Builders of small pumps, fans and conveyors need a quarter-horsepower drive that can be bolted down, wired and left running in damp, dusty rooms. The product is a foot-mounted, totally enclosed, fan-cooled three-phase induction motor. It replaces any other motor of IEC frame 63, so the feet and shaft end are fixed. We expect to sell 20,000 a year.

One stocked motor must suit both 230 V and 460 V, set on site without rewinding. The supply cable may arrive from any of four sides. Some machines have little headroom. For them the same parts should build a low version with its terminals reached from the side, and there width is free.

| Need | Target or limit |
|---|---|
| Output | 186 W continuous, 60 Hz, air up to 40 °C |
| Full-load speed | 1,650 rpm or more |
| Starting torque | 1.5 N m or more |
| Short load peaks | 2.4 N m without stalling |
| Belt pull, middle of shaft end | 300 N |
| Running life | 20,000 h |
| Protection | IP55 |
| Feet (IEC 60072) | 7 mm holes on 100 × 80 mm, first pair 40 mm behind shaft shoulder |
| Axis height | 63 mm, +0/−0.5 |
| Shaft end | 11 j6 × 23 mm, 4 mm key, 12.5 mm over key |
| Cable entry | M16 × 1.5 |
| Live terminals to each other and to earthed metal | 9.5 mm (NEC 430.12) |
| Air inlet openings | 8 mm or less |
| Length × width × height | 240 × 140 × 190 mm |
| Height of low version | 140 mm |
| Mass | 6 kg |
| Factory cost | €45 |

**Design reasoning**

**What the duty asks**

1. **Four poles.** At 60 Hz they give a field of 1,800 rpm, so 1,650 rpm allows 8% slip. At about 1,700 rpm, rated torque is 186 / (2π × 1,700/60) = 1.05 N m. I size the drive for 2.7 N m, above the 2.4 N m peak.

2. **Belt pull governs the bearings.** It acts 28 mm outside the front bearing's middle, and the bearings stand 121 mm apart. The front one carries 300 × (121 + 28)/121 = 369 N, the rear one 69 N.

**Fitting the envelope**

3. **Terminal box on top.** The box, lid and screws end 106 mm from the axis. On a flank they would make the motor 106.3 + 62.5 = 169 mm wide, against 140. On top, the height is 169 mm.

4. **Bolted feet.** Feet cast onto the housing would save four screws but fix one attitude. Instead the housing has M5 bosses at all four corners. Moving the feet to a flank turns the box sideways for the low version.

5. **Fan on the motor shaft.** A separately driven blower would cool well at any speed, but the motor is already 214 mm long, and 26 mm is too little for a second motor. Nine straight blades work in both directions of turning.

6. **Aluminium, not iron.** The housing's tube and fins come to about 0.22 litre. Iron is 4.5 kg/litre heavier, so it would add 1.0 kg to 5.1 kg and break the 6 kg limit before the shields are counted. Die-cast A380 also gives fins, bosses and box pad in one shot, which the cost aim needs at this volume.

**Keeping a 0.25 mm air gap**

7. **One bore centres everything.** The stator seat (90 mm) and both shield recesses (94 mm) are bored in one chucking. The rotor is 53.5 mm in a 54 mm bore. Belt pull bends the 19 mm shaft by M·L²/16EI = 8,400 × 121² / (16 × 206,000 × 6,400) = 0.006 mm, which the gap tolerates.

8. **Ball bearings.** Sintered bushes are cheaper. At 15 × 11 mm they would see 2.2 MPa at 1.3 m/s, or 3 MPa·m/s, where bronze is good for about 1.8. A 6202 rated at 7.65 kN lasts (7,650/369)³ = 8,900 million turns, about 87,000 h.

9. **A wave washer takes up growth.** The front bearing stands on its seat floor. Behind the rear one, a washer in a 0.9 mm gap pushes with about 100 N and lets the shaft lengthen.

10. **Shrink fits carry the torque.** The rotor seat is 0.007 to 0.041 mm tight. It needs only 2,700 / (π/2 × 19.5² × 60 × 0.12) = 0.6 MPa to hold 2.7 N m, and each 0.001 mm gives about 3 MPa. The stator is 0.055 to 0.185 mm tight in the housing. The tightest stretches the aluminium by 0.185/90, about 146 MPa if the core doesn't give, against a yield near 160, so the core's outside is gauged. Cold adds 0.7 MPa a degree, so 28 MPa from 20 °C down to −20 °C. But the core does give: its yoke, 6.6 mm of steel inside 5 mm of aluminium, takes up about a fifth, which leaves some 140 MPa in frost.

11. **C45 shaft.** Where the 11 mm end meets its shoulder, bending is 300 × 11.5 / 131 = 26 MPa. Trebled by the sharp corner, that is about 80 MPa, against some 250 that C45 stands in rotating bending.

**Making torque without losing speed**

12. **Cores from one strip.** The stator has 24 slots. The rotor sheet, 53.9 mm as stamped, comes out of the stator's 54 mm bore, so one strip of electrical steel serves both. The rotor's 18 bars are skewed by 15°, one stator slot, to even out the torque.

13. **Cage melt.** Copper would cost more and lower the starting torque. The cage is cast in rotor aluminium 170.1, which is 99.7% pure and has at least 59% IACS. The A380 of the other castings conducts less than half as well; the motor would then run at an estimated 1,600 rpm. A foundry may read only the alloy and not the melt line, so the alloy entry itself names the rotor aluminium.

**Two voltages and four cable directions**

14. **Nine studs and loose links.** Splicing nine loose leads would save the board but invites errors. Studs on an 18 mm pitch both ways let the same brass links set 460 V or 230 V. Links 8.5 mm wide would leave 18 − 8.5 = 9.5 mm between neighbours only when centred: their holes have 0.25 mm of play each way, so two could close to 9.0 mm. The links are therefore 7.5 mm wide, and the 8 mm washers, with a nominal 0.15 mm of play each way, come closer, at 18 − 8 − 0.3 = 9.7 mm. The lid's top is 2 mm thick, because under 2.5 mm a stud 0.35 mm over length would come within 9.25 mm of it.

15. **Cable bay beside the board.** A bay underneath would need at least the entry's 16 mm where the leads use 6 mm, so the box would grow by 10 mm and the supply cores would have to come up round the board's edge. The board sits 6.5 mm off centre instead, leaving 23 mm from the entry's inner face to the line studs.

16. **Leads rise in the middle.** The box's four screws lie on a 44 mm square round a central hole, so it refits in quarter turns.

**Keeping water out and fingers off**

17. **Metal stops set the squeeze.** The base gasket closes from 1.5 to 1.2 mm and the lid gasket from 2 to 1.6 mm, whatever the screw torque. The stops also carry the earth to housing and lid, so their contact faces are masked before painting. Lip seals close both shaft passages.

18. **Drawn steel cowl.** It is 0.8 mm thick, with 6 mm square holes pierced after drawing. The fan clears it by more than 6 mm.

**Making**

- Housing: die cast with four slides, so each bank of fins lies parallel to its slide with 2° draft; then bored, drilled and tapped.
- Shields, feet, box, lid: die cast. Shields are turned, foot soles milled, the box rim faced.
- Cores: stamped and interlocked; the rotor is ground after casting.
- Cage: die cast through the rotor core.
- Shaft: turned, milled, ground.
- Slot liners and wedges: die cut from polyester film and formed hot.
- Fan, entry plug: injection moulded. Terminal board: compression moulded round its studs.
- Cowl: deep drawn. Links, rating plate: stamped. Gaskets: steel-rule die.
- Bought: bearings, seals, wave washer, circlip, key, studs and fasteners.

**Assembly**

1. Line the slots, wind, wedge and varnish the stator.
2. Shrink the housing over it at 180 °C, feed the leads up the window, fit the feet.
3. Cast the cage, shrink the rotor onto its shaft, grind and balance it, press on the bearings.
4. Slide in the rotor; fit front shield, rear shield with washer, and seals. Spigots get non-setting sealant.
5. Fit fan, circlip, cowl and key.
6. Fit base gasket, box, earth screw, board, leads and links.
7. Fit plug, lid and rating plate.

**Check against the brief**

- Output, speed, starting torque, peaks: to be tested. Estimates are 1,715 rpm, 1.9 N m and 2.7 N m, with the true cage melt only; cast in A380, the motor would miss its speed.
- Heat at 40 °C: to be tested. Polyester film limits the winding to about 130 °C.
- 230/460 V: met. Four cable directions: met upright; missed in the low version, which has three, as an entry turned to the base has only 21 mm for gland and cable. Question to the buyer, to be answered before the low version is released: may a cable from below loop round to another entry there?
- Belt pull: met by calculation at shaft and bearings; feet and their screws to be tested. Life: bearings met by calculation; grease and seals to be tested.
- IP55: to be tested. There is no drain for condensation. For damp rooms, a plugged one must be added or shown needless before release.
- Foot holes: met, 7 mm wide on 100 × 80 mm, first pair 40 mm behind the shoulder. Shaft end: met, 11 j6 × 23 mm, 4 mm key, 12.5 mm over key. Cable entry: met, M16 × 1.5.
- Axis height: drawn at 63.0 mm, the top of its band, so the milling of the soles is set for 62.8 mm. That still holds the low version's bottom cowl screw 62.8 − 62.5 = 0.3 mm off the base, but at the band's lower end, 62.5 mm, it would touch: that screw needs a flatter head or a sunk seat. To be tested.
- Terminal spacing: met as drawn, missed at the worst tolerances. Nominally, neighbours keep 9.7 mm, the longest stud keeps 10.1 − 0.35 = 9.75 mm from the lid, and a stud's nut keeps 17.75 − 4 − 4.04 − 0.15 = 9.56 mm from the head of a board screw. A 4.48 mm washer bore on a 3.84 mm thread leaves neighbours 18 − 8 − 0.64 = 9.36 mm, and such a thread leaves the board screw 9.48 mm. Washers and screw heads must become narrower.
- Air inlet: met, 6 mm.
- Size: met, 214 × 125 × 169 mm; low version met, about 126 mm high.
- Mass: met, 5.1 kg.
- Cost: not costed. Die casting, shared strip and moulded parts serve it.

**Trade-offs I accept**

- Inward thrust above about 100 N moves the rotor up to 0.4 mm, until the washer lies flat.
- The loosest stator fit has little grip left when hot: with housing at 90 °C and core at 100 °C it loses about 0.05 of its 0.055 mm. This one stays open: it needs a hot torque test and, if the core slips, a locking screw through the housing, which isn't in the model yet.

design.py (build123d, millimetres) builds the pieces and their assembly, and ends with product, the parts list, where each made piece names the folder of its shop programs. Part 1 of 2:

FILE: design.py
"""Three-phase cage motor, IEC frame 63 B3, totally enclosed and fan cooled: 186 W, 4 poles, 230/460 V, 60 Hz.

Fuses, overload relay, cable gland and coupling guard belong to the installation.
"""
from functools import cache
from math import copysign, cos, hypot, radians, sin, sqrt, tan

from build123d import *


# Names in _X are stations along the shaft, from its shoulder. Round pieces are built along their own z, with y up.
AXIS_H = 63
FOOT_A, FOOT_B, FOOT_C, FOOT_K = 100, 80, 40, 7  # IEC 60072 frame 63 feet
NOSE_D, NOSE_L, NOSE_TAP, NOSE_CENTRE = 11, 23, 10, 6  # IEC 60072 shaft end, centred, and tapped M4 to the depth of DIN 332
KEY_W, KEY_L, KEYWAY_W, KEY_DEPTH, KEY_X = 4, 16, 3.98, 2.5, -11  # ISO 773 keyway, P9
DRAFT = 2
TAP_DRILL, CLEAR = {3: 2.5, 4: 3.3, 5: 4.2}, {3: 3.4, 4: 4.5, 5: 5.5}
TAP_RUNOUT = 1.5
LOCK_T, FOOT_LOCK_T = 0.9, 1.6  # DIN 127 and DIN 7980 lock washers

# Housing
HOUSING_X, HOUSING_L, HOUSING_R = 25, 105, 50
RECESS_D, RECESS_L = 94, 4
CAST_BORE_R = 43.5
FINS, FIN_PITCH, FIN_TIP = 8, 10, 1.5
FIN_REACH, CROWN_R, TOP_REACH, TOP_CORNER_REACH, CORNER_REACH = 58.5, 160, 55, 52, 43.5
LUG_R, LUG_UP, LUG_L, LUG_SEAT_D = 53.5, 2 * FIN_PITCH, 11, 9
LUGS = [(side * sqrt(LUG_R**2 - LUG_UP**2), LUG_UP) for side in (-1, 1)] + [(0, -LUG_R)]
BOSS_FACE, BOSS_OFFSET, BOSS_PITCH, BOSS_W, BOSS_TAP = 45, 33.5, 35, 15, 8.7
SPOT_D, SPOT_DEPTH = 10, 1
EARTH_PAD_X, EARTH_PAD_L, EARTH_PAD_FACE, EARTH_HOLE_X, EARTH_HOLE_UP, EARTH_TAP = 48, 20, 44, 42.5, 36, 7
PAD_W, PAD_R, PAD_TOP, PAD_WALL, PAD_SCREWS, PAD_TAP = 55, 5.5, 59, 2.5, 44, 9.5
LEAD_X, LEAD_WINDOW, CHANNEL_W, CHANNEL_R = 46, (10, 32), 37, 46.5

# Feet
FOOT_X, FOOT_H = FOOT_C + FOOT_B / 2, AXIS_H - BOSS_FACE
FOOT_L, TOE_H, TOE_OUT, TOE_IN, FOOT_SLOT, FOOT_ARCH = 100, 7, 10, 12, 10, 1
WEDGE_L, WEDGE_IN, FOOT_WALL, FOOT_SEAT = 60, 23.8, 1.8, 4.9
FOOT_SCREWS = [(side * BOSS_PITCH / 2, FOOT_A / 2 - BOSS_OFFSET) for side in (-1, 1)]

# End shields, from the face that bears on the housing
SHIELD_H, SHIELD_LUG_H, SHIELD_LUG_W, SHIELD_LUG_R = 23, 11.5, 12, 58.5
SPIGOT_D, SPIGOT_L, SPIGOT_BORE = RECESS_D, 3.5, 89.5  # j6 in H7
BEARING_BORE, BEARING_D, BEARING_W = 15, 35, 11  # ISO 15 size 6202
SEAT_MOUTH, SEAT_FLOOR, RELIEF_D, RELIEF_L, WASHER_GAP = 1, 14, 27, 1, 0.9
WAVE_BORE, WAVE_D, WAVE_T, WAVE_FREE = 27, 34.4, 0.5, 1.8  # 100 N as fitted, and it springs back from flat
SEAL_D, SEAL_W, SEAL_Z, SEAL_MOUTH_D, SEAL_LEAD = 24, 5, 17, 24.6, 0.8  # ISO 6194 lip seal and its lead-in
SEAL_STOP_D = 20  # bore of the shoulder that the seal is pressed against
REAR_X = HOUSING_X + HOUSING_L

# Stator and rotor
CORE_X, CORE_L, CORE_D, CORE_BORE, AIR_GAP, SHRINK_FIT = 52, 60, 90, 54, 0.25, 0.1
SLOTS, TOOTH_W, SLOT_MOUTH, SLOT_TOP, SLOT_CENTRE = 24, 3.4, 2.2, 28, 35.5
FILM_T, CUFF, WEDGE_CENTRE, WEDGE_END = 0.25, 2.5, 29.6, 31.4
HEAD_IN, HEAD_OUT, HEAD_GAP, HEAD_L = 31.5, 40.5, 3, 20
BARS, BAR_IN, BAR_OUT, SKEW, RING_L, VANE_L, VANE_R = 18, 16.5, 24.1, 15, 9, 5, 20
ROTOR_D, ROTOR_BORE, ROTOR_STOCK = CORE_BORE - 2 * AIR_GAP, 19.5, 0.2
CAGE_MELT = "rotor aluminium 170.1 (99.7%), 59% IACS at least, from a furnace of its own: no housing alloy"

# Shaft and fan
JOURNAL_D, BODY_D, ROTOR_SEAT_D = BEARING_BORE + 0.005, 19, ROTOR_BORE + 0.03  # journals k5, rotor seat r6 in H7
FRONT_SHOULDER_X = HOUSING_X - SEAT_FLOOR + BEARING_W
REAR_SHOULDER_X = REAR_X + SEAT_FLOOR - WASHER_GAP - BEARING_W
FAN_X, TAIL_X, TAIL_D, TAIL_FLAT, TAIL_CENTRE = 156, 176, 12, 5, 4
FAN_R, FAN_H, FAN_HUB_L, FAN_WALL, FAN_FIT, FAN_LEAD, BLADES = 48, 22, 16, 2, 0.02, 8, 9
CLIP_X, CLIP_GROOVE_D, CLIP_GROOVE_W = FAN_X + FAN_HUB_L, 11.5, 1.1  # DIN 471

# Cowl
COWL_X, COWL_L, COWL_REACH, COWL_DRAFT = 131, 60, 60.5, 2
COWL_T = 0.8
FLUTE_FLOOR, FLUTE_ANGLE, FLUTE_R, LOBE_R = 54, 96, 7, 5.5
COWL_END_R, COWL_CONE, COWL_SCREW_X, COWL_TAP = 50, 32, 138, 9
COWL_SCREWS = (0, 90, 180)
GRILLE_HOLE, GRILLE_PITCH, GRILLE_R = 6, 8, 42

# Terminal box
BOX_X, BOX_W, BOX_R, BOX_H, BOX_WALL, BOX_DRAFT = 65, 84, 6, 34, 3, 1.5
LID_H, LID_T, LID_SCREWS, LID_TAP = 6.5, 2, 70.5, 11
BASE_GASKET_T, LID_GASKET_T, SQUEEZED = 1.5, 2, 0.8
STOP_D, LID_BOSS = 7, 5.5  # stops round the screws set the gaskets' squeeze, and carry the earth to housing and lid
GASKET_WINDOW, GASKET_HOLE, GASKET_EYE, ROOM_R = 77, STOP_D + 0.4, LID_BOSS + 1.5, 1.4
ENTRY_D, ENTRY_PITCH, ENTRY_Z, ENTRY_WALL = 16, 1.5, 20, 7  # IEC 60423 M16 x 1.5
PLUG_D, PLUG_HEAD = 20, 1.5
PLUG_L, PLUG_HEX, PLUG_HEX_L, PLUG_SEAL_T = 8, 12, 5, 1
BASE_GASKET_W, BASE_GASKET_HOLE, FLOOR_HOLE = 58, 24, 30  # the leads rise in the middle, so the box refits in quarter turns
BOX_Z = AXIS_H + PAD_TOP + BASE_GASKET_T * SQUEEZED
LID_Z = BOX_Z + BOX_H + LID_GASKET_T * SQUEEZED
POST_H, POST_TAP, EARTH_POST = 13, 9, (-20, -32)

# Terminal board: rows 1-2-3, 7-8-9 and 4-5-6 from the entry, a column for each phase, linked for 460 V.
# The lines go to 1, 2 and 3; the half phases run 1-4, 2-5, 3-6, and from 7, 8 and 9 to a star point in the winding.
# For 230 V the links join 1-7, 2-8, 3-9, 4-5 and 5-6, so the studs have one pitch both ways.
# The board stands back from the entry to leave a bay for the supply; terminals keep 9.5 from each other and from earth (NEC 430.12).
BOARD_Y, BOARD_Z, BOARD_W, BOARD_H = 6.5, 9, 50, 8
STUD_PITCH, STUD_SEAT, COLLAR_H = 18, 5, 1
EARS = [(-33, -27.5), (33, -27.5)]
STUDS = [(phase * STUD_PITCH, row * STUD_PITCH) for row in (-1, 0, 1) for phase in (-1, 0, 1)]
NUT_H, THIN_NUT_H, WASHER_T, RING_LUG_T, LINK_T, LINK_W = 3.2, 2, 0.8, 0.8, 0.8, 7.5
# each stud's lead: its number, its place in the row at the coil ends, the way its sleeved lug points, and where it drops past the board
LEADS = [(1, -4, 145, (-32, -10)), (2, -2, 135, (-28, -6.5)), (3, -3, 35, (32, -10)),
         (7, 0, 180, (-34, 0)), (8, -1, -35, (28, -6.5)), (9, 1, 0, (34, 0)),
         (4, 4, -145, (-32, 10)), (5, 2, -135, (-28, 6.5)), (6, 3, -35, (32, 10))]
LEAD_PITCH, LEAD_L, MIDDLE_LEAD_L = 2.4, 85, 95

PLATE_X, PLATE_L, PLATE_W, PLATE_T, PLATE_CORNER = 79, 86, 55, 0.5, 3
PLATE_SCREWS = [(side * 34, FIN_PITCH / 2) for side in (-1, 1)]
PLATE_BOSS_D, PLATE_TAP = 6.5, 6.5

# Limits of the fits, under and over the diameters as drawn
CORE_BAND = (-0.01, 0.085)  # as stamped: the housing still grips it hot, and doesn't yield in frost
NOSE_BAND, ROTOR_SEAT_BAND, SPIGOT_BAND = (-0.003, 0.008), (-0.002, 0.011), (-0.009, 0.013)  # j6, r6, j6


def square(pitch):
    return [(a * pitch / 2, b * pitch / 2) for a in (-1, 1) for b in (-1, 1)]


def turned(*profile, rounds=()):
    """A solid of revolution about z from (r, z) corners; rounds are (corner, radius)."""
    with BuildPart() as part:
        with BuildSketch(Plane.XZ) as half:
            Polygon(*profile, align=None)
            for corner, radius in rounds:
                fillet(half.vertices().sort_by_distance((*profile[corner], 0))[0], radius)
        revolve(axis=Axis.Z)
    return part.part


def tapped(size, depth):
    """The room of a blind tapped hole that goes down from z = 0."""
    r, floor = TAP_DRILL[size] / 2, depth + TAP_RUNOUT
    return turned((0, 0), (size / 2, 0), (size / 2, -depth), (r, -depth), (r, -floor), (0, -floor - 0.6 * r))


def cored(d, length, angle=DRAFT):
    """The room of a core pin, d across at z = 0 and wider above."""
    return turned((0, 0), (d / 2, 0), (d / 2 + length * tan(radians(angle)), length), (0, length))


def barrel(reach, crown=CROWN_R):
    """A square with crowned sides: the outline of the fin tips and of the cowl."""
    with BuildSketch() as outline:
        Rectangle(3 * reach, 3 * reach)
        for place in PolarLocations(crown - reach, 4).local_locations:
            with Locations(place):
                Circle(crown, mode=Mode.INTERSECT)
    return outline.sketch


def fin_section():
    """The tube with four banks of fins, each parallel to the slide that forms it."""
    with BuildSketch() as section:
        Circle(HOUSING_R)
        for bank in range(4):
            inner, outer = (FIN_REACH, CORNER_REACH) if bank else (TOP_REACH, TOP_CORNER_REACH)
            for k in range(1, FINS - 1) if bank == 2 else range(FINS):  # the feet take the place of two
                tip, height = outer if k in (0, FINS - 1) else inner, 20
                with Locations(Rot(Z=90 * bank) * Pos((k - (FINS - 1) / 2) * FIN_PITCH, tip - height / 2)):
                    Trapezoid(FIN_TIP + 2 * height * tan(radians(DRAFT)), height, 90 - DRAFT)
        add(barrel(FIN_REACH), mode=Mode.INTERSECT)
        fillet([v for v in section.vertices() if Vector(v).length < HOUSING_R + 2], 0.8)
    return section.sketch


def corner_block(length, *outline):
    """A boss between two banks of fins, drafted along the diagonal so that both slides leave it."""
    with BuildPart() as block:
        with BuildSketch():
            Polygon(*outline, align=None)
        extrude(amount=length, both=True)
        with BuildSketch(Plane((0, 0, 0), x_dir=(0, 0, 1), z_dir=(1, 1, 0)).offset(34)):
            Rectangle(length + 2, 50)
        extrude(amount=32, taper=3, mode=Mode.INTERSECT)
    return block.part


BOSS_Z = [FOOT_X - HOUSING_X + x for x, _ in FOOT_SCREWS]
PAD = Plane((0, PAD_TOP, BOX_X - HOUSING_X), x_dir=(0, 0, 1), z_dir=(0, 1, 0))
FOOT_HOLES = [Plane((side * BOSS_OFFSET, -BOSS_FACE, z), z_dir=(0, -1, 0)) for side in (-1, 1) for z in BOSS_Z]
SPARE_HOLES = [Plane((side * BOSS_FACE, up * BOSS_OFFSET, z), z_dir=(side, 0, 0)) for side, up in square(2) for z in BOSS_Z]
EARTH_HOLES = [Plane((side * EARTH_PAD_FACE, EARTH_HOLE_UP, EARTH_HOLE_X - HOUSING_X), z_dir=(side, 0, 0)) for side in (-1, 1)]
PLATE = Plane((-FIN_REACH, 0, PLATE_X - HOUSING_X), x_dir=(0, 0, 1), z_dir=(-1, 0, 0))
PLATE_SEATS = [Plane((x, 0, -CROWN_R), x_dir=(1, 0, 0), z_dir=(0, y, CROWN_R)).offset(CROWN_R).location for x, y in PLATE_SCREWS]
PLATE_HOLES = [Plane(PLATE.location * seat) for seat in PLATE_SEATS]


@cache
def housing_body():
    """The housing's outside as cast, before it has a bore."""
    slope, far = 1, HOUSING_R + 20
    with BuildPart() as body:
        # lugs for the shield screws, between two fins at each end
        with BuildSketch():
            with Locations((0, LUG_UP), Pos(0, -LUG_R) * Rot(Z=90)):
                Rectangle(2 * FIN_REACH, FIN_PITCH)
            add(barrel(FIN_REACH), mode=Mode.INTERSECT)
        extrude(amount=HOUSING_L)
        add(turned((HOUSING_R - 1, LUG_L), (far, LUG_L - slope), (far, HOUSING_L - LUG_L + slope),
                   (HOUSING_R - 1, HOUSING_L - LUG_L)), mode=Mode.SUBTRACT)
        extrude(fin_section(), HOUSING_L, dir=(0, 0, 1))
        # the fins stop short of the machined rims; seats on the lugs are faced with the rims, and bear the shields
        for z, way in ((0, 1), (HOUSING_L, -1)):
            add(turned((HOUSING_R - 0.5, z), (far, z), (far, z + way * (0.5 + slope)), (HOUSING_R - 0.2, z + way * 0.5)), mode=Mode.SUBTRACT)
        fillet([e for e in body.edges() if e.length < 2 * FIN_TIP and hypot(e.center().X, e.center().Y) > HOUSING_R + 4], 2)
        with Locations((0, 0, 1), (0, 0, HOUSING_L - 1)), Locations(LUGS):
            Cylinder(LUG_SEAT_D / 2, 2)
        # foot bosses on all four corners: with the feet on the flank that has no plate, the box faces sideways
        upper = corner_block(BOSS_W, (34.5, 25), (BOSS_FACE, 25), (BOSS_FACE, 42.5), (42.5, 44.5), (34.5, 45.5))
        lower = corner_block(BOSS_W, (25, 25), (BOSS_FACE, 25), (BOSS_FACE, 40), (40, BOSS_FACE), (25, BOSS_FACE))
        earth = corner_block(EARTH_PAD_L, (35, 32), (EARTH_PAD_FACE, 32.5), (EARTH_PAD_FACE, 40), (42.5, 41.5), (35, 42))
        blocks = [Pos(Z=z) * boss for z in BOSS_Z for boss in (upper, Rot(Z=-90) * lower)] + [Pos(Z=EARTH_PAD_X - HOUSING_X) * earth]
        add(blocks + [block.mirror(Plane.YZ) for block in blocks])
        with BuildSketch(*PLATE_HOLES):  # bosses on a fin for the rating plate
            Circle(PLATE_BOSS_D / 2)
        extrude(amount=-10, taper=-2 * DRAFT)
        # hollow pad under the terminal box
        with BuildSketch(PAD):
            RectangleRounded(PAD_W, PAD_W, PAD_R)
        extrude(amount=-22, taper=-DRAFT)
        with BuildPart(mode=Mode.SUBTRACT):
            with BuildSketch(PAD):
                add(room_outline(PAD_W - 2 * PAD_WALL, PAD_SCREWS, 4))
            extrude(amount=-18, taper=DRAFT)
            Cylinder(HOUSING_R - 1, 2 * HOUSING_L, mode=Mode.SUBTRACT)
        with BuildSketch(PAD.offset(-9)):
            with Locations((LEAD_X - BOX_X, 0)):
                RectangleRounded(*LEAD_WINDOW, 3)
        extrude(amount=-12, taper=DRAFT, mode=Mode.SUBTRACT)
    return body.part


def room_outline(width, screws, boss):
    """A square room less a screw boss in each corner."""
    with BuildSketch() as room:
        Rectangle(width, width)
        with Locations(square(screws + 2 * boss)):
            RectangleRounded(4 * boss, 4 * boss, boss, mode=Mode.SUBTRACT)
        fillet([v for v in room.vertices() if max(abs(v.X), abs(v.Y)) > width / 2 - 0.01], ROOM_R)
    return room.sketch


def front_core():
    """The front of the bore stays as cast; its end is the shoulder for the stator.

    A channel along its top takes the leads from the open end, over the coil ends, to the window.
    """
    end = CORE_X - HOUSING_X
    with BuildPart() as core:
        with BuildSketch(Plane.XY.offset(-1)):
            Rectangle(CHANNEL_W, HOUSING_R, align=(Align.CENTER, Align.MIN))
        extrude(amount=end + 1, taper=DRAFT)
        add(turned((0, -1), (CHANNEL_R, -1), (CHANNEL_R - 1, end), (0, end)), mode=Mode.INTERSECT)
        add(turned((0, -1), (CAST_BORE_R + 1.5, -1), (CAST_BORE_R, end), (0, end)))
    return core.part


def make_housing():
    with BuildPart() as housing:
        add(housing_body())
        add(front_core(), mode=Mode.SUBTRACT)
        with BuildSketch(Plane.XY.offset(CORE_X - HOUSING_X)):
            Circle(CORE_D / 2)
        extrude(amount=HOUSING_L, mode=Mode.SUBTRACT)
        with Locations((0, 0, 0), (0, 0, HOUSING_L)):
            Cylinder(RECESS_D / 2, 2 * RECESS_L, mode=Mode.SUBTRACT)
            with Locations(LUGS):
                Cylinder(2, 2 * LUG_L + 1, mode=Mode.SUBTRACT)
        with Locations(FOOT_HOLES + SPARE_HOLES):
            add(tapped(5, BOSS_TAP), mode=Mode.SUBTRACT)
        with Locations(SPARE_HOLES):
            Cylinder(SPOT_D / 2, 2 * SPOT_DEPTH, mode=Mode.SUBTRACT)
        with Locations(EARTH_HOLES):
            add(tapped(4, EARTH_TAP), mode=Mode.SUBTRACT)
        with Locations(PAD), Locations(square(PAD_SCREWS)):
            add(tapped(4, PAD_TAP), mode=Mode.SUBTRACT)
        with Locations(PLATE_HOLES):
            add(tapped(3, PLATE_TAP), mode=Mode.SUBTRACT)
    return housing.part


def foot_body():
    """A foot as cast. The origin lies on the sole between the bolt slots; the motor is toward +y."""
    slope = Plane((0, 0, FOOT_H), z_dir=(0, FOOT_H - TOE_H, 0.5 - TOE_OUT))
    with BuildPart() as foot:
        with BuildSketch():
            with Locations((0, (WEDGE_IN - TOE_OUT) / 2)):
                Rectangle(WEDGE_L, WEDGE_IN + TOE_OUT)
        extrude(amount=FOOT_H, taper=DRAFT)
        split(bisect_by=slope)
        with BuildSketch():
            with Locations((0, (TOE_IN - TOE_OUT) / 2)):
                RectangleRounded(FOOT_L, TOE_IN + TOE_OUT, 1.5)
        extrude(amount=TOE_H, taper=DRAFT)
        # gussets along the inner edge of the toes
        for z, length, width in ((TOE_H, WEDGE_L + 26, 2.6), (FOOT_H - 1, WEDGE_L - 3, 1.8)):
            with BuildSketch(Plane((0, TOE_IN - 2, z))):
                Rectangle(length, width)
        loft()
        # hollow underside with a cross rib
        with BuildPart(mode=Mode.SUBTRACT) as hollow:
            with BuildSketch():
                with Locations((0, (WEDGE_IN - TOE_OUT) / 2)), GridLocations((WEDGE_L - FOOT_WALL) / 2, 0, 2, 1):
                    RectangleRounded((WEDGE_L - 3 * FOOT_WALL) / 2, WEDGE_IN + TOE_OUT - 2 * FOOT_WALL, 2)
            extrude(amount=FOOT_H - FOOT_SEAT, taper=DRAFT)
            split(bisect_by=slope.offset(1.5 * FOOT_WALL))
            fillet(hollow.edges().group_by(Axis.Z)[-1], 0.6)
        with BuildSketch():
            with GridLocations(FOOT_B, 0, 2, 1):
                SlotOverall(FOOT_SLOT, FOOT_K, rotation=90)
        extrude(amount=TOE_H, taper=-3, mode=Mode.SUBTRACT)
        Box(WEDGE_L, 2 * WEDGE_IN, 2 * FOOT_ARCH, mode=Mode.SUBTRACT)  # it stands on its toes only
    return foot.part


def make_foot():
    with BuildPart() as foot:
        add(foot_body())
        with Locations(FOOT_SCREWS):
            Hole(CLEAR[5] / 2)
    return foot.part


def cowl_screws(x):
    """Where the cowl's screws pass its inside, at both sides and on top, for a piece with its origin at station x."""
    r = COWL_REACH - COWL_T - (COWL_SCREW_X - COWL_X) * tan(radians(COWL_DRAFT))
    return [Plane(Rot(Z=angle) * Pos(r, 0, COWL_SCREW_X - x) * Rot(Y=90 - COWL_DRAFT)) for angle in COWL_SCREWS]


def shield_body(rear):
    """An end shield before its hub is bored; the rear one has three arms for the cowl."""
    top, floor = SHIELD_H, SHIELD_H - 3
    with BuildPart() as body:
        add(turned((0, top), (15.5, top), (17.5, floor), (20.5, floor), (23, top), (43.5, top), (47.2, top - 4), (47.8, 4.5),
                   (HOUSING_R - 0.2, 4), (HOUSING_R, 0), (SPIGOT_D / 2, 0), (SPIGOT_D / 2, -SPIGOT_L), (SPIGOT_BORE / 2, -SPIGOT_L),
                   (44, floor - 2), (42, floor), (24.5, floor), (21.8, floor - 3), (21, SEAT_MOUTH), (0, SEAT_MOUTH),
                   rounds=[(k, 1) for k in (1, 2, 3, 4, 8)] + [(7, 0.8)] + [(k, 2) for k in (5, 6, 13, 14, 15, 16)]))
        with BuildSketch():
            with Locations((0, LUG_UP), Pos(0, -LUG_R) * Rot(Z=90)):
                Rectangle(2 * SHIELD_LUG_R, SHIELD_LUG_W)
            Circle(SHIELD_LUG_R, mode=Mode.INTERSECT)
            Circle(45, mode=Mode.SUBTRACT)
            fillet(vertices(), 1)
        extrude(amount=SHIELD_LUG_H, taper=DRAFT)
        with Locations(LUGS):
            add(cored(CLEAR[4], SHIELD_LUG_H), mode=Mode.SUBTRACT)
        with BuildSketch(Plane.XY.offset(10)):  # ribs
            with PolarLocations(33, 6, start_angle=30):
                Rectangle(25, 2)
        extrude(amount=floor - 9.8, taper=-DRAFT)
        if rear:
            with BuildSketch():
                with PolarLocations(55, 3, angular_range=270):
                    Rectangle(20, 9)
            extrude(amount=COWL_SCREW_X - REAR_X + 4.5, taper=DRAFT)
            for seat in cowl_screws(REAR_X):
                split(bisect_by=seat, keep=Keep.BOTTOM)
    return body.part


def make_shield(rear):
    relief = SEAT_FLOOR + RELIEF_L
    with BuildPart() as shield:
        add(shield_body(rear))
        add(turned((0, 0), (BEARING_D / 2, 0), (BEARING_D / 2, SEAT_FLOOR), (RELIEF_D / 2, SEAT_FLOOR), (RELIEF_D / 2, relief),
                   (SEAL_STOP_D / 2, relief), (SEAL_STOP_D / 2, SEAL_Z), (SEAL_D / 2, SEAL_Z), (SEAL_D / 2, SHIELD_H - SEAL_LEAD),
                   (SEAL_MOUTH_D / 2, SHIELD_H), (0, SHIELD_H)), mode=Mode.SUBTRACT)
        if rear:
            with Locations(cowl_screws(REAR_X)):
                add(tapped(4, COWL_TAP), mode=Mode.SUBTRACT)
    return shield.part


def make_front_shield():
    return make_shield(rear=False)


def make_rear_shield():
    return make_shield(rear=True)


SLOT_LEAN = radians(180 / SLOTS)


def slot_radius(centre, inset):
    return centre * sin(SLOT_LEAN) - TOOTH_W / 2 - inset


def stator_slot(centre, inset, end):
    """What lies inset in a slot along +x between parallel teeth: round about radius centre, and square at radius end."""
    r = slot_radius(centre, inset)
    x, y = centre - r * sin(SLOT_LEAN), r * cos(SLOT_LEAN)
    half = y - (x - end) * tan(SLOT_LEAN)
    with BuildSketch() as slot:
        with BuildLine():
            Polyline((x, y), (end, half), (end, -half), (x, -y))
            ThreePointArc((x, -y), (centre + copysign(r, centre - end), 0), (x, y))
        make_face()
    return slot.sketch


def make_stator_core():
    with BuildPart() as core:
        with BuildSketch():
            Circle((CORE_D + SHRINK_FIT) / 2)
            Circle(CORE_BORE / 2, mode=Mode.SUBTRACT)
            with PolarLocations(0, SLOTS):
                add(stator_slot(SLOT_CENTRE, 0, SLOT_TOP), mode=Mode.SUBTRACT)
            with PolarLocations(CORE_BORE / 2, SLOTS):
                Rectangle(4, SLOT_MOUTH, mode=Mode.SUBTRACT)
        extrude(amount=CORE_L)
    return core.part


def slot_film(centre, inset, end):
    """A U of insulating film that stands out of the core at both ends."""
    with BuildPart() as film:
        with BuildSketch(Plane.XY.offset(-CUFF)):
            add(stator_slot(centre, inset, end))
            add(stator_slot(centre, inset + FILM_T, end), mode=Mode.SUBTRACT)
        extrude(amount=CORE_L + 2 * CUFF)
    return film.part


def make_slot_liner():
    return slot_film(SLOT_CENTRE, 0, SLOT_TOP)


def make_slot_wedge():
    """Its back closes the slot's mouth, and its legs lap the liner's from inside."""
    return slot_film(WEDGE_CENTRE, FILM_T, WEDGE_END)


def make_winding():
    # twelve coils with their phase paper and lacing, drawn as the room that they fill
    with BuildSketch() as coil_side:
        add([stator_slot(WEDGE_CENTRE, 2 * FILM_T, WEDGE_END), stator_slot(SLOT_CENTRE, FILM_T, WEDGE_END)])
    with BuildPart() as winding:
        with BuildSketch(Plane.XY.offset(-HEAD_L / 2)):
            with PolarLocations(0, SLOTS):
                add(coil_side.sketch)
        extrude(amount=CORE_L + HEAD_L)
        with BuildSketch(Plane.XZ):
            with Locations(((HEAD_IN + HEAD_OUT) / 2, CORE_L / 2)), GridLocations(0, CORE_L + HEAD_GAP + HEAD_L, 1, 2):
                RectangleRounded(HEAD_OUT - HEAD_IN, HEAD_L - HEAD_GAP, 2)
        revolve(axis=Axis.Z)
    return winding.part


def rotor_slots():
    """Closed, drop-shaped slots for the bars."""
    with BuildSketch() as slot:
        with BuildLine():
            for start, end in (((BAR_IN, -0.9), (BAR_OUT, -2)), ((BAR_OUT, 2), (BAR_IN, 0.9))):
                flank = Line(start, end)
                TangentArc(end, (end[0], -end[1]), tangent=flank % 1)
        make_face()
    return [place * slot.face() for place in PolarLocations(0, BARS).local_locations]


def skewed(face):
    return Solid.extrude_linear_with_rotation(face, (0, 0, 0), (0, 0, CORE_L), SKEW)


def make_rotor_core(stock=0):
    with BuildPart() as core:
        with BuildSketch():
            Circle(ROTOR_D / 2 + stock)
            Circle((ROTOR_BORE - stock) / 2, mode=Mode.SUBTRACT)
        extrude(amount=CORE_L)
        add([skewed(slot) for slot in rotor_slots()], mode=Mode.SUBTRACT)
    return core.part


def end_rings():
    with BuildPart() as rings:
        add(turned((14, CORE_L), (26.5, CORE_L), (26.2, CORE_L + RING_L), (14.5, CORE_L + RING_L), rounds=[(2, 0.8), (3, 0.8)]))
        with BuildSketch(Plane.XY.offset(CORE_L + RING_L)):  # vanes, and posts to balance by
            with PolarLocations(VANE_R, 6):
                RectangleRounded(9, 2.6, 1)
            with PolarLocations(VANE_R, 6, start_angle=30):
                Circle(1.8)
        extrude(amount=VANE_L, taper=3)
        mirror(about=Plane.XY.offset(CORE_L / 2))
    return rings.solids().sort_by(Axis.Z)


def make_cage():
    with BuildPart() as cage:
        add(end_rings())
        add([skewed(slot) for slot in rotor_slots()])
    return cage.part


# (diameter, station) from each end up to the rotor's seat
SHAFT_FRONT = [(NOSE_D - 1, -NOSE_L), (NOSE_D, 0.5 - NOSE_L), (NOSE_D, 0), (JOURNAL_D - 1, 0), (JOURNAL_D, 1),
               (JOURNAL_D, FRONT_SHOULDER_X), (BODY_D, FRONT_SHOULDER_X), (BODY_D, CORE_X - 2), (ROTOR_SEAT_D, CORE_X)]
SHAFT_REAR = [(TAIL_D - 1.2, TAIL_X), (TAIL_D, TAIL_X - 1), (TAIL_D, FAN_X), (JOURNAL_D - 1, FAN_X), (JOURNAL_D, FAN_X - 1),
              (JOURNAL_D, REAR_SHOULDER_X), (BODY_D, REAR_SHOULDER_X), (BODY_D, CORE_X + CORE_L + 2), (ROTOR_SEAT_D, CORE_X + CORE_L)]


def make_shaft():
    with BuildPart() as shaft:
        add(turned((0, -NOSE_L), *[(d / 2, x) for d, x in SHAFT_FRONT + SHAFT_REAR[::-1]], (0, TAIL_X)))
        with Locations((0, 0, CLIP_X)):
            add(ring(CLIP_GROOVE_D, TAIL_D + 1, CLIP_GROOVE_W), mode=Mode.SUBTRACT)
        with BuildSketch(Plane.ZX.offset(NOSE_D / 2 - KEY_DEPTH)):
            with Locations((KEY_X, 0)):
                SlotOverall(KEY_L, KEYWAY_W)
        extrude(amount=KEY_W, mode=Mode.SUBTRACT)
        with Locations((0, TAIL_FLAT, FAN_X)):
            Box(TAIL_D, TAIL_D, TAIL_X - FAN_X, align=(Align.CENTER, Align.MIN, Align.MIN), mode=Mode.SUBTRACT)
        with Locations(Pos(Z=-NOSE_L) * Rot(X=180)):
            add(tapped(4, NOSE_TAP), mode=Mode.SUBTRACT)
        for x, way, d in ((-NOSE_L, 1, NOSE_CENTRE), (TAIL_X, -1, TAIL_CENTRE)):  # 60 degree centres
            add(turned((0, x), (d / 2, x), (0, x + way * d * cos(radians(30)))), mode=Mode.SUBTRACT)
    return shaft.part


def make_fan():
    """Straight blades on a disc, which blow in both directions of turning."""
    hub = TAIL_D / 2 + FAN_WALL + 0.5
    with BuildPart() as fan:
        with BuildSketch():
            with PolarLocations(FAN_R / 2 + 3, BLADES):
                Rectangle(FAN_R - 7, FAN_WALL - 0.2)
        extrude(amount=FAN_H, taper=0.75)
        add(turned((0, 4), (FAN_R / 2 + 4, FAN_H + 1), (0, FAN_H + 1)), mode=Mode.SUBTRACT)
        add(turned((0, 0), (FAN_R, 0), (FAN_R - 0.1, FAN_WALL), (hub + 0.3, FAN_WALL), (hub, FAN_HUB_L), (0, FAN_HUB_L), rounds=[(3, 1)]))
        # a push fit on the shaft's tail behind a tapered lead: the flat drives it, shoulder and circlip hold it
        with BuildSketch(Plane.XY.offset(FAN_LEAD)) as bore:
            Circle((TAIL_D - FAN_FIT) / 2)
            with Locations((0, TAIL_FLAT)):
                Rectangle(TAIL_D, TAIL_D, align=(Align.CENTER, Align.MIN), mode=Mode.SUBTRACT)
        extrude(amount=FAN_HUB_L - FAN_LEAD, mode=Mode.SUBTRACT)
        extrude(bore.sketch, -FAN_LEAD, taper=-0.6, mode=Mode.SUBTRACT)
    return fan.part


@cache
def cowl_form(inset):
    """The cowl's solid outside, or what lies inset within it: a fluted barrel that closes in a cone."""
    with BuildPart() as form:
        with BuildSketch():
            add(barrel(COWL_REACH - inset, CROWN_R - inset))
            half = radians(FLUTE_ANGLE / 2)
            with PolarLocations(FLUTE_FLOOR - inset / sin(half), 4, start_angle=45):
                Polygon((0, 0), (30, -30 * tan(half)), (30, 30 * tan(half)), align=None, mode=Mode.SUBTRACT)
        extrude(amount=COWL_L + 1)
        fillet(form.edges().filter_by(Axis.Z).sort_by_distance((0, 0, 0))[4:], LOBE_R - inset)
        fillet(form.edges().filter_by(Axis.Z).sort_by_distance((0, 0, 0))[:4], FLUTE_R + inset)
        draft(form.faces() - form.faces().filter_by(Plane.XY), Plane.XY, COWL_DRAFT)
        r, z = COWL_END_R - inset * tan(radians(45 - COWL_CONE / 2)), COWL_L - inset
        add(turned((0, 0), (r + z * tan(radians(COWL_CONE)), 0), (r, z), (0, z), rounds=[(2, 5 - inset)]), mode=Mode.INTERSECT)
        fillet([e for e in form.edges() if e.bounding_box().min.Z > 1 and e.geom_type not in (GeomType.LINE, GeomType.CIRCLE)], 3.5 - inset)
    return form.part


GRILLE = [(p.position.X, p.position.Y) for p in GridLocations(GRILLE_PITCH, GRILLE_PITCH, 11, 11) if p.position.length < GRILLE_R]


def make_cowl():
    with BuildPart() as cowl:
        add(cowl_form(0))
        add(cowl_form(COWL_T), mode=Mode.SUBTRACT)
        with BuildSketch(Plane.XY.offset(COWL_L)):
            with Locations(GRILLE):
                RectangleRounded(GRILLE_HOLE, GRILLE_HOLE, 1)
        extrude(amount=-2 * COWL_T, mode=Mode.SUBTRACT)
        with Locations(cowl_screws(COWL_X)):
            Cylinder(CLEAR[4] / 2, 4, mode=Mode.SUBTRACT)
    return cowl.part


POSTS = [(x, BOARD_Y + y) for x, y in EARS] + [EARTH_POST]
# the entry is square to the drafted wall, so that a gland of any width seats flat on it
ENTRY = Plane(Pos(0, (BOX_H - ENTRY_Z) * tan(radians(BOX_DRAFT)) - BOX_W / 2, ENTRY_Z) * Rot(X=90 + BOX_DRAFT))


def box_body():
    """The terminal box as cast."""
    with BuildPart() as box:
        with BuildSketch(Plane.XY.offset(BOX_H)):
            RectangleRounded(BOX_W, BOX_W, BOX_R)
        extrude(amount=-BOX_H, taper=BOX_DRAFT)
        fillet(box.edges().group_by(Axis.Z)[0], 2)
        with BuildPart(mode=Mode.SUBTRACT) as room:
            with BuildSketch(Plane.XY.offset(BOX_H)):
                add(room_outline(BOX_W - 2 * BOX_WALL, LID_SCREWS, LID_BOSS))
            extrude(amount=BOX_WALL - BOX_H, taper=BOX_DRAFT)
            fillet(room.edges().group_by(Axis.Z)[0], 0.5)
        with Locations(Pos(Z=20) * Rot(X=180)), Locations(square(LID_SCREWS)):  # corners cored from below
            add(cored(4, 20), mode=Mode.SUBTRACT)
        with BuildSketch():
            with Locations(square(PAD_SCREWS)):
                Circle(STOP_D / 2)
        extrude(amount=-BASE_GASKET_T * SQUEEZED, taper=3)
        # posts for the board and the earth screw, and a thicker wall for the entry
        with BuildSketch(Plane.XY.offset(POST_H)):
            for place, toward_wall in zip(POSTS, (180, 0, -90)):
                with Locations(Pos(*place) * Rot(Z=toward_wall)):
                    Circle(4.5)
                    Rectangle(BOX_W / 2 - BOX_WALL - max(map(abs, place)), 9, align=(Align.MIN, Align.CENTER))
        extrude(amount=1 - POST_H, taper=-3)
        with BuildSketch(Plane((0, ENTRY_WALL / 2 - BOX_W / 2 + 1, ENTRY_Z + 11))):
            RectangleRounded(22, ENTRY_WALL - 2, 1.5)
        extrude(amount=-ENTRY_Z - 9, taper=-BOX_DRAFT)
        with BuildSketch():
            Circle(FLOOR_HOLE / 2)
        extrude(amount=BOX_WALL, taper=-5, mode=Mode.SUBTRACT)
    return box.part


def make_terminal_box():
    with BuildPart() as box:
        add(box_body())
        with Locations((0, 0, BOX_H)), Locations(square(LID_SCREWS)):
            add(tapped(4, LID_TAP), mode=Mode.SUBTRACT)
        with Locations((0, 0, POST_H)), Locations(POSTS):
            add(tapped(4, POST_TAP), mode=Mode.SUBTRACT)
        with Locations(square(PAD_SCREWS)):
            Hole(CLEAR[4] / 2)
        with BuildSketch(ENTRY):
            Circle(ENTRY_D / 2)
        extrude(amount=-ENTRY_WALL, mode=Mode.SUBTRACT)
    return box.part


def make_lid():
    with BuildPart() as lid:
        with BuildSketch():
            RectangleRounded(BOX_W, BOX_W, BOX_R)
        extrude(amount=LID_H, taper=3)
        fillet(lid.edges().group_by(Axis.Z)[-1], 2.5)
        with BuildPart(mode=Mode.SUBTRACT) as room:
            extrude(room_outline(BOX_W - 2 * BOX_WALL, LID_SCREWS, LID_BOSS), LID_H - LID_T, taper=5)
            fillet(room.edges().group_by(Axis.Z)[-1], 0.8)
        with Locations(square(LID_SCREWS)):
            add(cored(CLEAR[4], LID_H, 3), mode=Mode.SUBTRACT)
        with BuildSketch():
            with Locations(square(LID_SCREWS)):
                Circle(STOP_D / 2)
                Circle(CLEAR[4] / 2, mode=Mode.SUBTRACT)
        extrude(amount=-LID_GASKET_T * SQUEEZED, taper=3)
    return lid.part


def make_lid_gasket():
    with BuildPart() as gasket:
        with BuildSketch():
            RectangleRounded(BOX_W, BOX_W, BOX_R)
            add(room_outline(GASKET_WINDOW, LID_SCREWS, GASKET_EYE), mode=Mode.SUBTRACT)
            with Locations(square(LID_SCREWS)):
                Circle(GASKET_HOLE / 2, mode=Mode.SUBTRACT)
        extrude(amount=LID_GASKET_T)
    return gasket.part


def make_base_gasket():
    """Its hole is smaller than the box's, and keeps the leads off the metal."""
    with BuildPart() as gasket:
        with BuildSketch():
            RectangleRounded(BASE_GASKET_W, BASE_GASKET_W, PAD_R)
            Circle(BASE_GASKET_HOLE / 2, mode=Mode.SUBTRACT)
            with Locations(square(PAD_SCREWS)):
                Circle(GASKET_HOLE / 2, mode=Mode.SUBTRACT)
        extrude(amount=BASE_GASKET_T)
    return gasket.part


def make_entry_plug():
    """A thin, smooth cap outside; with the lid off, an open spanner turns it by the hexagon on its inner end."""
    with BuildPart() as plug:
        add(turned((0, PLUG_HEAD), (PLUG_D / 2 - 3, PLUG_HEAD), (PLUG_D / 2 - 0.1, 0.8), (PLUG_D / 2, 0), (ENTRY_D / 2, 0),
                   (ENTRY_D / 2, -PLUG_L), (0, -PLUG_L), rounds=[(1, 10)]))
        with BuildSketch(Plane.XY.offset(-PLUG_L)):
            RegularPolygon(PLUG_HEX / 2, 6, major_radius=False)
        extrude(amount=-PLUG_HEX_L, taper=1)
        with Locations(Pos(Z=-PLUG_HEAD) * Rot(X=180)):
            add(cored(PLUG_HEX - 3.5, PLUG_L + PLUG_HEX_L, 1), mode=Mode.SUBTRACT)
    return plug.part


STUD_SEATS = [Pos(x, y, STUD_SEAT) * Rot(X=180) for x, y in STUDS]


def board_body():
    with BuildPart() as board:
        with BuildSketch(Plane.XY.offset(BOARD_H)):
            RectangleRounded(BOARD_W, BOARD_W, 4)
        extrude(amount=-BOARD_H, taper=1)
        with BuildSketch(Plane.XY.offset(BOARD_H)):
            for x, y in EARS:
                SlotCenterPoint((0.8 * x, 0.8 * y), (x, y), 10)
        extrude(amount=POST_H - BOARD_Z - BOARD_H, taper=1)
        with BuildSketch(Plane.XY.offset(BOARD_H)):  # collars lengthen the creepage path
            with Locations(STUDS):
                Circle(4.5)
        extrude(amount=COLLAR_H, taper=5)
        with BuildSketch():  # a rib stands on the box's floor under the far row
            with Locations((0, BOARD_W / 2 - 3)):
                SlotOverall(24, 4)
        extrude(amount=BOX_WALL - BOARD_Z, taper=DRAFT)
        with Locations([Pos(x, y, BOARD_H) * Rot(X=180) for x, y in EARS]):
            add(cored(4.3, BOARD_H, 1), mode=Mode.SUBTRACT)
    return board.part


def make_terminal_board():
    """The studs' heads are moulded in, so the underside is closed."""
    with BuildPart() as board:
        add(board_body())
        with Locations(STUD_SEATS):
            add(make_terminal_stud(), mode=Mode.SUBTRACT)
    return board.part


def make_link():
    with BuildPart() as link:
        with BuildSketch():
            SlotCenterToCenter(STUD_PITCH, LINK_W)
            with GridLocations(STUD_PITCH, 0, 2, 1):
                Circle(CLEAR[4] / 2, mode=Mode.SUBTRACT)
        extrude(amount=LINK_T)
    return link.part


def make_rating_plate():
    """Curved to the crown of the fins; the origin is the middle of its back."""
    with BuildPart() as plate:
        with BuildSketch():
            RectangleRounded(PLATE_L, PLATE_W, PLATE_CORNER)
        extrude(amount=5, both=True)
        with BuildSketch(Plane.YZ):
            with Locations((0, -CROWN_R)):
                Circle(CROWN_R + PLATE_T)
                Circle(CROWN_R, mode=Mode.SUBTRACT)
        extrude(amount=PLATE_L, both=True, mode=Mode.INTERSECT)
        with Locations(PLATE_SEATS):
            Hole(CLEAR[3] / 2)
    return plate.part


# Bought parts
def ring(bore, outside, height):
    return turned((bore / 2, 0), (outside / 2, 0), (outside / 2, height), (bore / 2, height))


def make_split_ring(bore, outside, height):
    """A lock washer pressed flat."""
    with BuildPart() as split_ring:
        add(ring(bore, outside, height))
        Box(outside, 0.4, height, align=(Align.MIN, Align.CENTER, Align.MIN), mode=Mode.SUBTRACT)
    return split_ring.part


def shank(d, length):
    return turned((0, 0), (d / 2, 0), (d / 2, 0.12 * d - length), (0.38 * d, -length), (0, -length))


def hexagon(height):
    with BuildPart() as head:
        with BuildSketch():
            RegularPolygon(3.5, 6, major_radius=False)
        extrude(amount=height)
        add(turned((0, 0), (3.4, 0), (4.1, 0.45), (4.1, height - 0.45), (3.4, height), (0, height)), mode=Mode.INTERSECT)
    return head.part


def make_hex_bolt(length):
    with BuildPart() as bolt:
        add([hexagon(2.8), shank(4, length)])
    return bolt.part


def make_terminal_stud():
    return make_hex_bolt(16)


def make_nut(height):
    with BuildPart() as nut:
        add(hexagon(height))
        Hole(2)
    return nut.part


def make_pan_screw(size, length):
    r, top = {3: (2.8, 2.4), 4: (4, 3.1)}[size]
    with BuildPart() as screw:
        add([turned((0, 0), (r, 0), (r, top), (0, top), rounds=[(2, 0.55 * top)]), shank(size, length)])
        for plane in (Plane.XZ, Plane.YZ):
            with BuildSketch(plane):
                Polygon((-0.55 * r, top), (-0.15 * r, 0.9), (0.15 * r, 0.9), (0.55 * r, top), align=None)
            extrude(amount=r / 8, both=True, mode=Mode.SUBTRACT)
    return screw.part


def make_foot_screw():
    with BuildPart() as screw:
        add([turned((0, 0), (4.25, 0), (4.25, 4.5), (3.85, 5), (0, 5)), shank(5, 14)])
        with BuildSketch(Plane.XY.offset(5)):
            RegularPolygon(2, 6, major_radius=False)
        extrude(amount=-2.75, mode=Mode.SUBTRACT)
    return screw.part


def make_cowl_screw():
    """A button head, low enough to clear the base when the feet are on a flank."""
    with BuildPart() as screw:
        add([turned((0, 0), (3.8, 0), (3.8, 0.6), (1.6, 2.2), (0, 2.2), rounds=[(2, 0.6)]), shank(4, 8)])
        with BuildSketch(Plane.XY.offset(2.2)):
            RegularPolygon(1.25, 6, major_radius=False)
        extrude(amount=-1.3, mode=Mode.SUBTRACT)
    return screw.part


def make_bearing_outer():
    r, w = BEARING_D / 2, BEARING_W
    return turned((10.8, 0.3), (14.5, 0.3), (14.5, 0), (r, 0), (r, w), (14.5, w), (14.5, w - 0.3), (10.8, w - 0.3))


def make_lip_seal():
    r, lip = SEAL_D / 2, BEARING_BORE / 2 - 0.15
    return turned((r + 0.1, 0), (r + 0.1, SEAL_W), (r - 1.5, SEAL_W), (r - 2, SEAL_W - 0.8), (8.2, SEAL_W - 0.8), (lip, 1.5), (lip, 1),
                  (8.2, 0.5), (9.2, 0.5), (9.2, 3), (r - 1.3, 3), (r - 1.3, 0))


def make_wave_washer():
    """Three waves, drawn 0.2 higher than the gap that they press in."""
    rise = (WASHER_GAP + 0.2 - WAVE_T) / 2
    rims = [Edge.make_spline([Vector(r * cos(a), r * sin(a), rise * (1 + cos(3 * a)) - 0.1) for a in map(radians, range(0, 360, 15))],
                             periodic=True) for r in (WAVE_BORE / 2, WAVE_D / 2)]
    with BuildPart() as washer:
        add(Solid.extrude(Face.make_surface_from_curves(*rims), (0, 0, WAVE_T)))
    return washer.part


def make_circlip():
    with BuildPart() as clip:
        with BuildSketch():
            with Locations((0, -0.4)):
                Circle(7.4)
            with Locations((0, 7.3)):
                RectangleRounded(8, 3.6, 1.5)
            Circle(CLIP_GROOVE_D / 2, mode=Mode.SUBTRACT)
            with Locations((0, 7.4)):
                Rectangle(1, 6, mode=Mode.SUBTRACT)
                with GridLocations(4.4, 0, 2, 1):
                    Circle(0.85, mode=Mode.SUBTRACT)
        extrude(amount=1)
    return clip.part


def make_key():
    with BuildPart() as key:
        with BuildSketch():
            SlotOverall(KEY_L, KEY_W)
        extrude(amount=KEY_W)
    return key.part


def on_axis(x, way=1):
    """Puts a piece's z on the motor's axis at station x, with its y up."""
    return Plane((x, 0, AXIS_H), x_dir=(0, way, 0), z_dir=(way, 0, 0)).location

if __name__ == "__main__":
    front, rear, core = on_axis(HOUSING_X, -1), on_axis(REAR_X), on_axis(CORE_X)
    feet = [Pos(FOOT_X) * Rot(Z=turn) * Pos(Y=-FOOT_A / 2) for turn in (0, 180)]
    slots = [core * Rot(Z=360 / SLOTS * k) for k in range(SLOTS)]
    bearings = [on_axis(FRONT_SHOULDER_X - BEARING_W), on_axis(REAR_SHOULDER_X)]
    box, board = Pos(BOX_X, 0, BOX_Z), Pos(BOX_X, BOARD_Y, BOX_Z + BOARD_Z)
    # up each stud: nut, ring lug, nut, links in pairs (230 V takes five of the six), washer, lock washer, nut
    lug_z = BOARD_H + COLLAR_H + THIN_NUT_H
    link_z = lug_z + RING_LUG_T + THIN_NUT_H
    tops = [board * Pos(x, y, link_z + (2 * LINK_T if y >= 0 else 0)) for x, y in STUDS]
    liner, wedge, foot, link = make_slot_liner(), make_slot_wedge(), make_foot(), make_link()
    bolt, nut, washer, foot_screw = make_hex_bolt(20), make_nut(NUT_H), ring(4.3, 9, WASHER_T), make_foot_screw()
    stud, thin_nut, small_washer = make_terminal_stud(), make_nut(THIN_NUT_H), ring(4.3, 8, WASHER_T)
    inner, outer, seal = ring(BEARING_BORE, 21.4, BEARING_W), make_bearing_outer(), make_lip_seal()
    lock, foot_lock, locked = make_split_ring(4.1, 7.6, LOCK_T), make_split_ring(5.1, 8.8, FOOT_LOCK_T), Pos(Z=LOCK_T)
    pan = {length: make_pan_screw(4, length) for length in (10, 12, 16)}
    foot_seats = [place * Pos(x, y, FOOT_H - FOOT_SEAT) * Rot(X=180) for place in feet for x, y in FOOT_SCREWS]
    shield_seats = [end * Pos(x, y, SHIELD_LUG_H) for end in (front, rear) for x, y in LUGS]
    cowl_seats = [on_axis(0) * seat.offset(COWL_T).location for seat in cowl_screws(0)]
    box_seats = [box * Pos(x, y, BOX_WALL) for x, y in square(PAD_SCREWS)]
    board_seats = [board * Pos(x, y, BOARD_H) for x, y in EARS]
    lid_seats = [Pos(BOX_X + x, y, LID_Z + LID_H) for x, y in square(LID_SCREWS)]
    earth_seat = box * Pos(*EARTH_POST, POST_H + 2 * WASHER_T)
    plate, entry = on_axis(HOUSING_X) * PLATE.location, Plane(box * ENTRY.location)

    assembly = Compound(children=[
        on_axis(HOUSING_X) * make_housing(),  # Housing-1
        *[place * foot for place in feet],  # Foot
        *[seat * foot_lock for seat in foot_seats],  # Foot lock washer
        *[seat * Pos(Z=FOOT_LOCK_T) * foot_screw for seat in foot_seats],  # Foot screw
        core * make_stator_core(),  # Stator core-1
        *[place * liner for place in slots],  # Slot liner
        *[place * wedge for place in slots],  # Slot wedge
        core * make_winding(),  # Winding-1
        on_axis(0) * make_shaft(),  # Shaft-1
        core * make_rotor_core(),  # Rotor core-1
        core * make_cage(),  # Cage-1
        Pos(KEY_X, 0, AXIS_H + NOSE_D / 2 - KEY_DEPTH) * make_key(),  # Key-1
        *[place * inner for place in bearings],  # Bearing inner ring
        *[place * outer for place in bearings],  # Bearing outer ring
        on_axis(REAR_SHOULDER_X + BEARING_W) * make_wave_washer(),  # Wave washer-1
        front * make_front_shield(),  # Front shield-1
        rear * make_rear_shield(),  # Rear shield-1
        *[seat * lock for seat in shield_seats],  # Shield lock washer
        *[seat * locked * bolt for seat in shield_seats],  # Shield screw
        *[end * Pos(Z=SEAL_Z) * seal for end in (front, rear)],  # Lip seal
        on_axis(FAN_X) * make_fan(),  # Fan-1
        on_axis(CLIP_X) * make_circlip(),  # Circlip-1
        on_axis(COWL_X) * make_cowl(),  # Cowl-1
        *[seat * make_cowl_screw() for seat in cowl_seats],  # Cowl screw
        box * Pos(Z=-BASE_GASKET_T * (1 + SQUEEZED) / 2) * make_base_gasket(),  # Base gasket-1
        box * make_terminal_box(),  # Terminal box-1
        *[seat * lock for seat in box_seats],  # Box lock washer
        *[seat * locked * pan[12] for seat in box_seats],  # Box screw
        *[box * Pos(*EARTH_POST, POST_H + k * WASHER_T) * washer for k in (0, 1)],  # Earth washer
        earth_seat * lock,  # Earth lock washer-1
        earth_seat * locked * pan[10],  # Earth screw-1
        board * make_terminal_board(),  # Terminal board-1
        *[seat * lock for seat in board_seats],  # Board lock washer
        *[seat * locked * pan[12] for seat in board_seats],  # Board screw
        *[board * seat * stud for seat in STUD_SEATS],  # Terminal stud
        *[board * Pos(x, y, lug_z - THIN_NUT_H) * thin_nut for x, y in STUDS],  # Stud nut
        *[board * Pos(x, y, link_z - THIN_NUT_H) * thin_nut for x, y in STUDS],  # Lead nut
        *[board * Pos(x, STUD_PITCH / 2, link_z + k * LINK_T) * Rot(Z=90) * link for k in (0, 1) for x, _ in STUDS[:3]],  # Link
        *[place * small_washer for place in tops],  # Terminal washer
        *[place * Pos(Z=WASHER_T) * lock for place in tops],  # Terminal lock washer
        *[place * Pos(Z=WASHER_T) * locked * nut for place in tops],  # Terminal nut
        entry.offset(PLUG_SEAL_T * (SQUEEZED - 1) / 2).location * ring(ENTRY_D, PLUG_D, PLUG_SEAL_T),  # Plug seal-1
        entry.offset(PLUG_SEAL_T * SQUEEZED).location * make_entry_plug(),  # Entry plug-1
        Pos(BOX_X, 0, LID_Z - LID_GASKET_T * (1 + SQUEEZED) / 2) * make_lid_gasket(),  # Lid gasket-1
        Pos(BOX_X, 0, LID_Z) * make_lid(),  # Lid-1
        *[seat * lock for seat in lid_seats],  # Lid lock washer
        *[seat * locked * pan[16] for seat in lid_seats],  # Lid screw
        plate * make_rating_plate(),  # Rating plate-1
        *[plate * seat * Pos(Z=PLATE_T) * make_pan_screw(3, 6) for seat in PLATE_SEATS],  # Plate screw
    ])

    def copies(name, last, first=1):
        return [f"{name}-{k}" for k in range(first, last + 1)]

    def made(name, material, finish, **more):
        return {name: {"folder": name.lower().replace(" ", "_"), "material": material, "finish": finish, **more}}

    def put(names, way, travel):
        return {"put": [names] if isinstance(names, str) else names, "from": way, "travel": travel}

    def screw_down(name, way, travel, last, first=1):
        return [put(copies(f"{name} {part}", last, first), way, travel) for part in ("lock washer", "screw")]

    def limits(*seats):
        """A seat is (diameter, place along the piece's axis, band)."""
        return {"features": [{"at": [d / 2, 0, z], "size": band} for d, z, band in seats]}

    def lead(k):
        """The lead of stud k: from the front coil ends along the pad's well, up the middle of the box, and out under the board."""
        (number, place, angle, (dx, dy)), (x, y) = LEADS[k], STUDS[k]
        net, across, under = f"T{number}", place * LEAD_PITCH, BOX_Z + (BOX_WALL + BOARD_Z) / 2
        way = [[LEAD_X + 8, across, BOX_Z - 7], [BOX_X + 0.1 * dx, across, BOX_Z], [BOX_X + 0.7 * dx, BOARD_Y + dy, under],
               [BOX_X + dx, BOARD_Y + dy, BOX_Z + POST_H]]
        if not x:  # the middle column's leads pass between two rows
            way.append([BOX_X + 0.7 * dx, BOARD_Y + dy, BOX_Z + BOARD_Z + lug_z + 1])
        return {"name": f"Lead {net}", "after": "Board screw-2",
                "ends": {"coil": {"on": "Winding-1", "by": "lead", "at": [LEAD_X, across, AXIS_H + sqrt(HEAD_OUT**2 - across**2)], "out": ABOVE},
                         "stud": {"on": f"Stud nut-{k + 1}", "by": "ring M4", "at": (board * Pos(x, y, lug_z)).position,
                                  "out": [cos(radians(angle)), sin(radians(angle)), 0], "row": ABOVE}},
                "runs": [["coil", LEAD_L if x else MIDDLE_LEAD_L, *way, "stud"]],
                "wires": [[net, "coil.1", "stud.1", f"AWG20 silicone 600 V {('brown', 'black', 'grey')[k % 3]}", 0.5]]}

    PAINT, ALLOY, SHEETS = "#2f3542 paint", "aluminium A380", "electrical steel M400-50A"
    FRONT, REAR, ABOVE, BELOW, SIDE = [-1, 0, 0], [1, 0, 0], [0, 0, 1], [0, 0, -1], [0, -1, 0]
    entry_thread = {"d": ENTRY_D, "pitch": ENTRY_PITCH}

    product = {
        "name": "Three-phase induction motor, IEC 63 B3, TEFC",
        "yearly": 20000,
        "pieces": {
            **made("Housing", ALLOY, PAINT),
            **made("Foot", ALLOY, PAINT),
            **made("Front shield", ALLOY, PAINT),
            **made("Rear shield", ALLOY, PAINT),
            **made("Terminal box", ALLOY, PAINT, threads=[
                {"male": False, **entry_thread, "from": ENTRY.origin, "to": ENTRY.offset(-ENTRY_WALL).origin}]),
            **made("Lid", ALLOY, PAINT),
            **made("Cowl", "steel DC01", PAINT),
            **made("Stator core", SHEETS, "steel"),
            **made("Rotor core", SHEETS, "steel"),
            **made("Cage", "aluminium 170.1", "aluminium", melt=CAGE_MELT),
            **made("Winding", "copper winding", "copper"),
            **made("Slot liner", "polyester film", "white plastic"),
            **made("Slot wedge", "polyester film", "white plastic"),
            **made("Shaft", "steel C45", "steel"),
            **made("Fan", "PP-GF30", "white plastic"),
            **made("Terminal board", "BMC", "#d8d0b8 plastic"),
            **made("Link", "brass C260", "brass"),
            **made("Base gasket", "rubber NBR", "black rubber"),
            **made("Lid gasket", "rubber NBR", "black rubber"),
            **made("Entry plug", "PA6 V0", "#4a4a4a plastic", threads=[{"male": True, **entry_thread, "from": [0, 0, 0], "to": [0, 0, -PLUG_L]}]),
            **made("Rating plate", "aluminium 3003-H14", "white paint"),
            "Key": {"bought": "parallel key DIN 6885 A 4x4x16", "material": "steel C45", "finish": "steel"},
            **{f"Bearing {which} ring": {"bought": "ball bearing 6202-2Z/C3, greased for life", "material": "bearing steel 100Cr6", "finish": "steel"}
               for which in ("inner", "outer")},
            "Wave washer": {"bought": f"wave spring washer for 6202, {WAVE_BORE} x {WAVE_D} x {WAVE_T}, 3 waves, free height {WAVE_FREE}",
                            "material": "spring steel", "finish": "blackened steel", "flexible": True},
            "Lip seal": {"bought": "radial shaft seal 15x24x5 NBR", "material": "rubber NBR", "finish": "black rubber"},
            "Circlip": {"bought": "circlip DIN 471 12x1", "material": "spring steel", "finish": "blackened steel", "flexible": True},
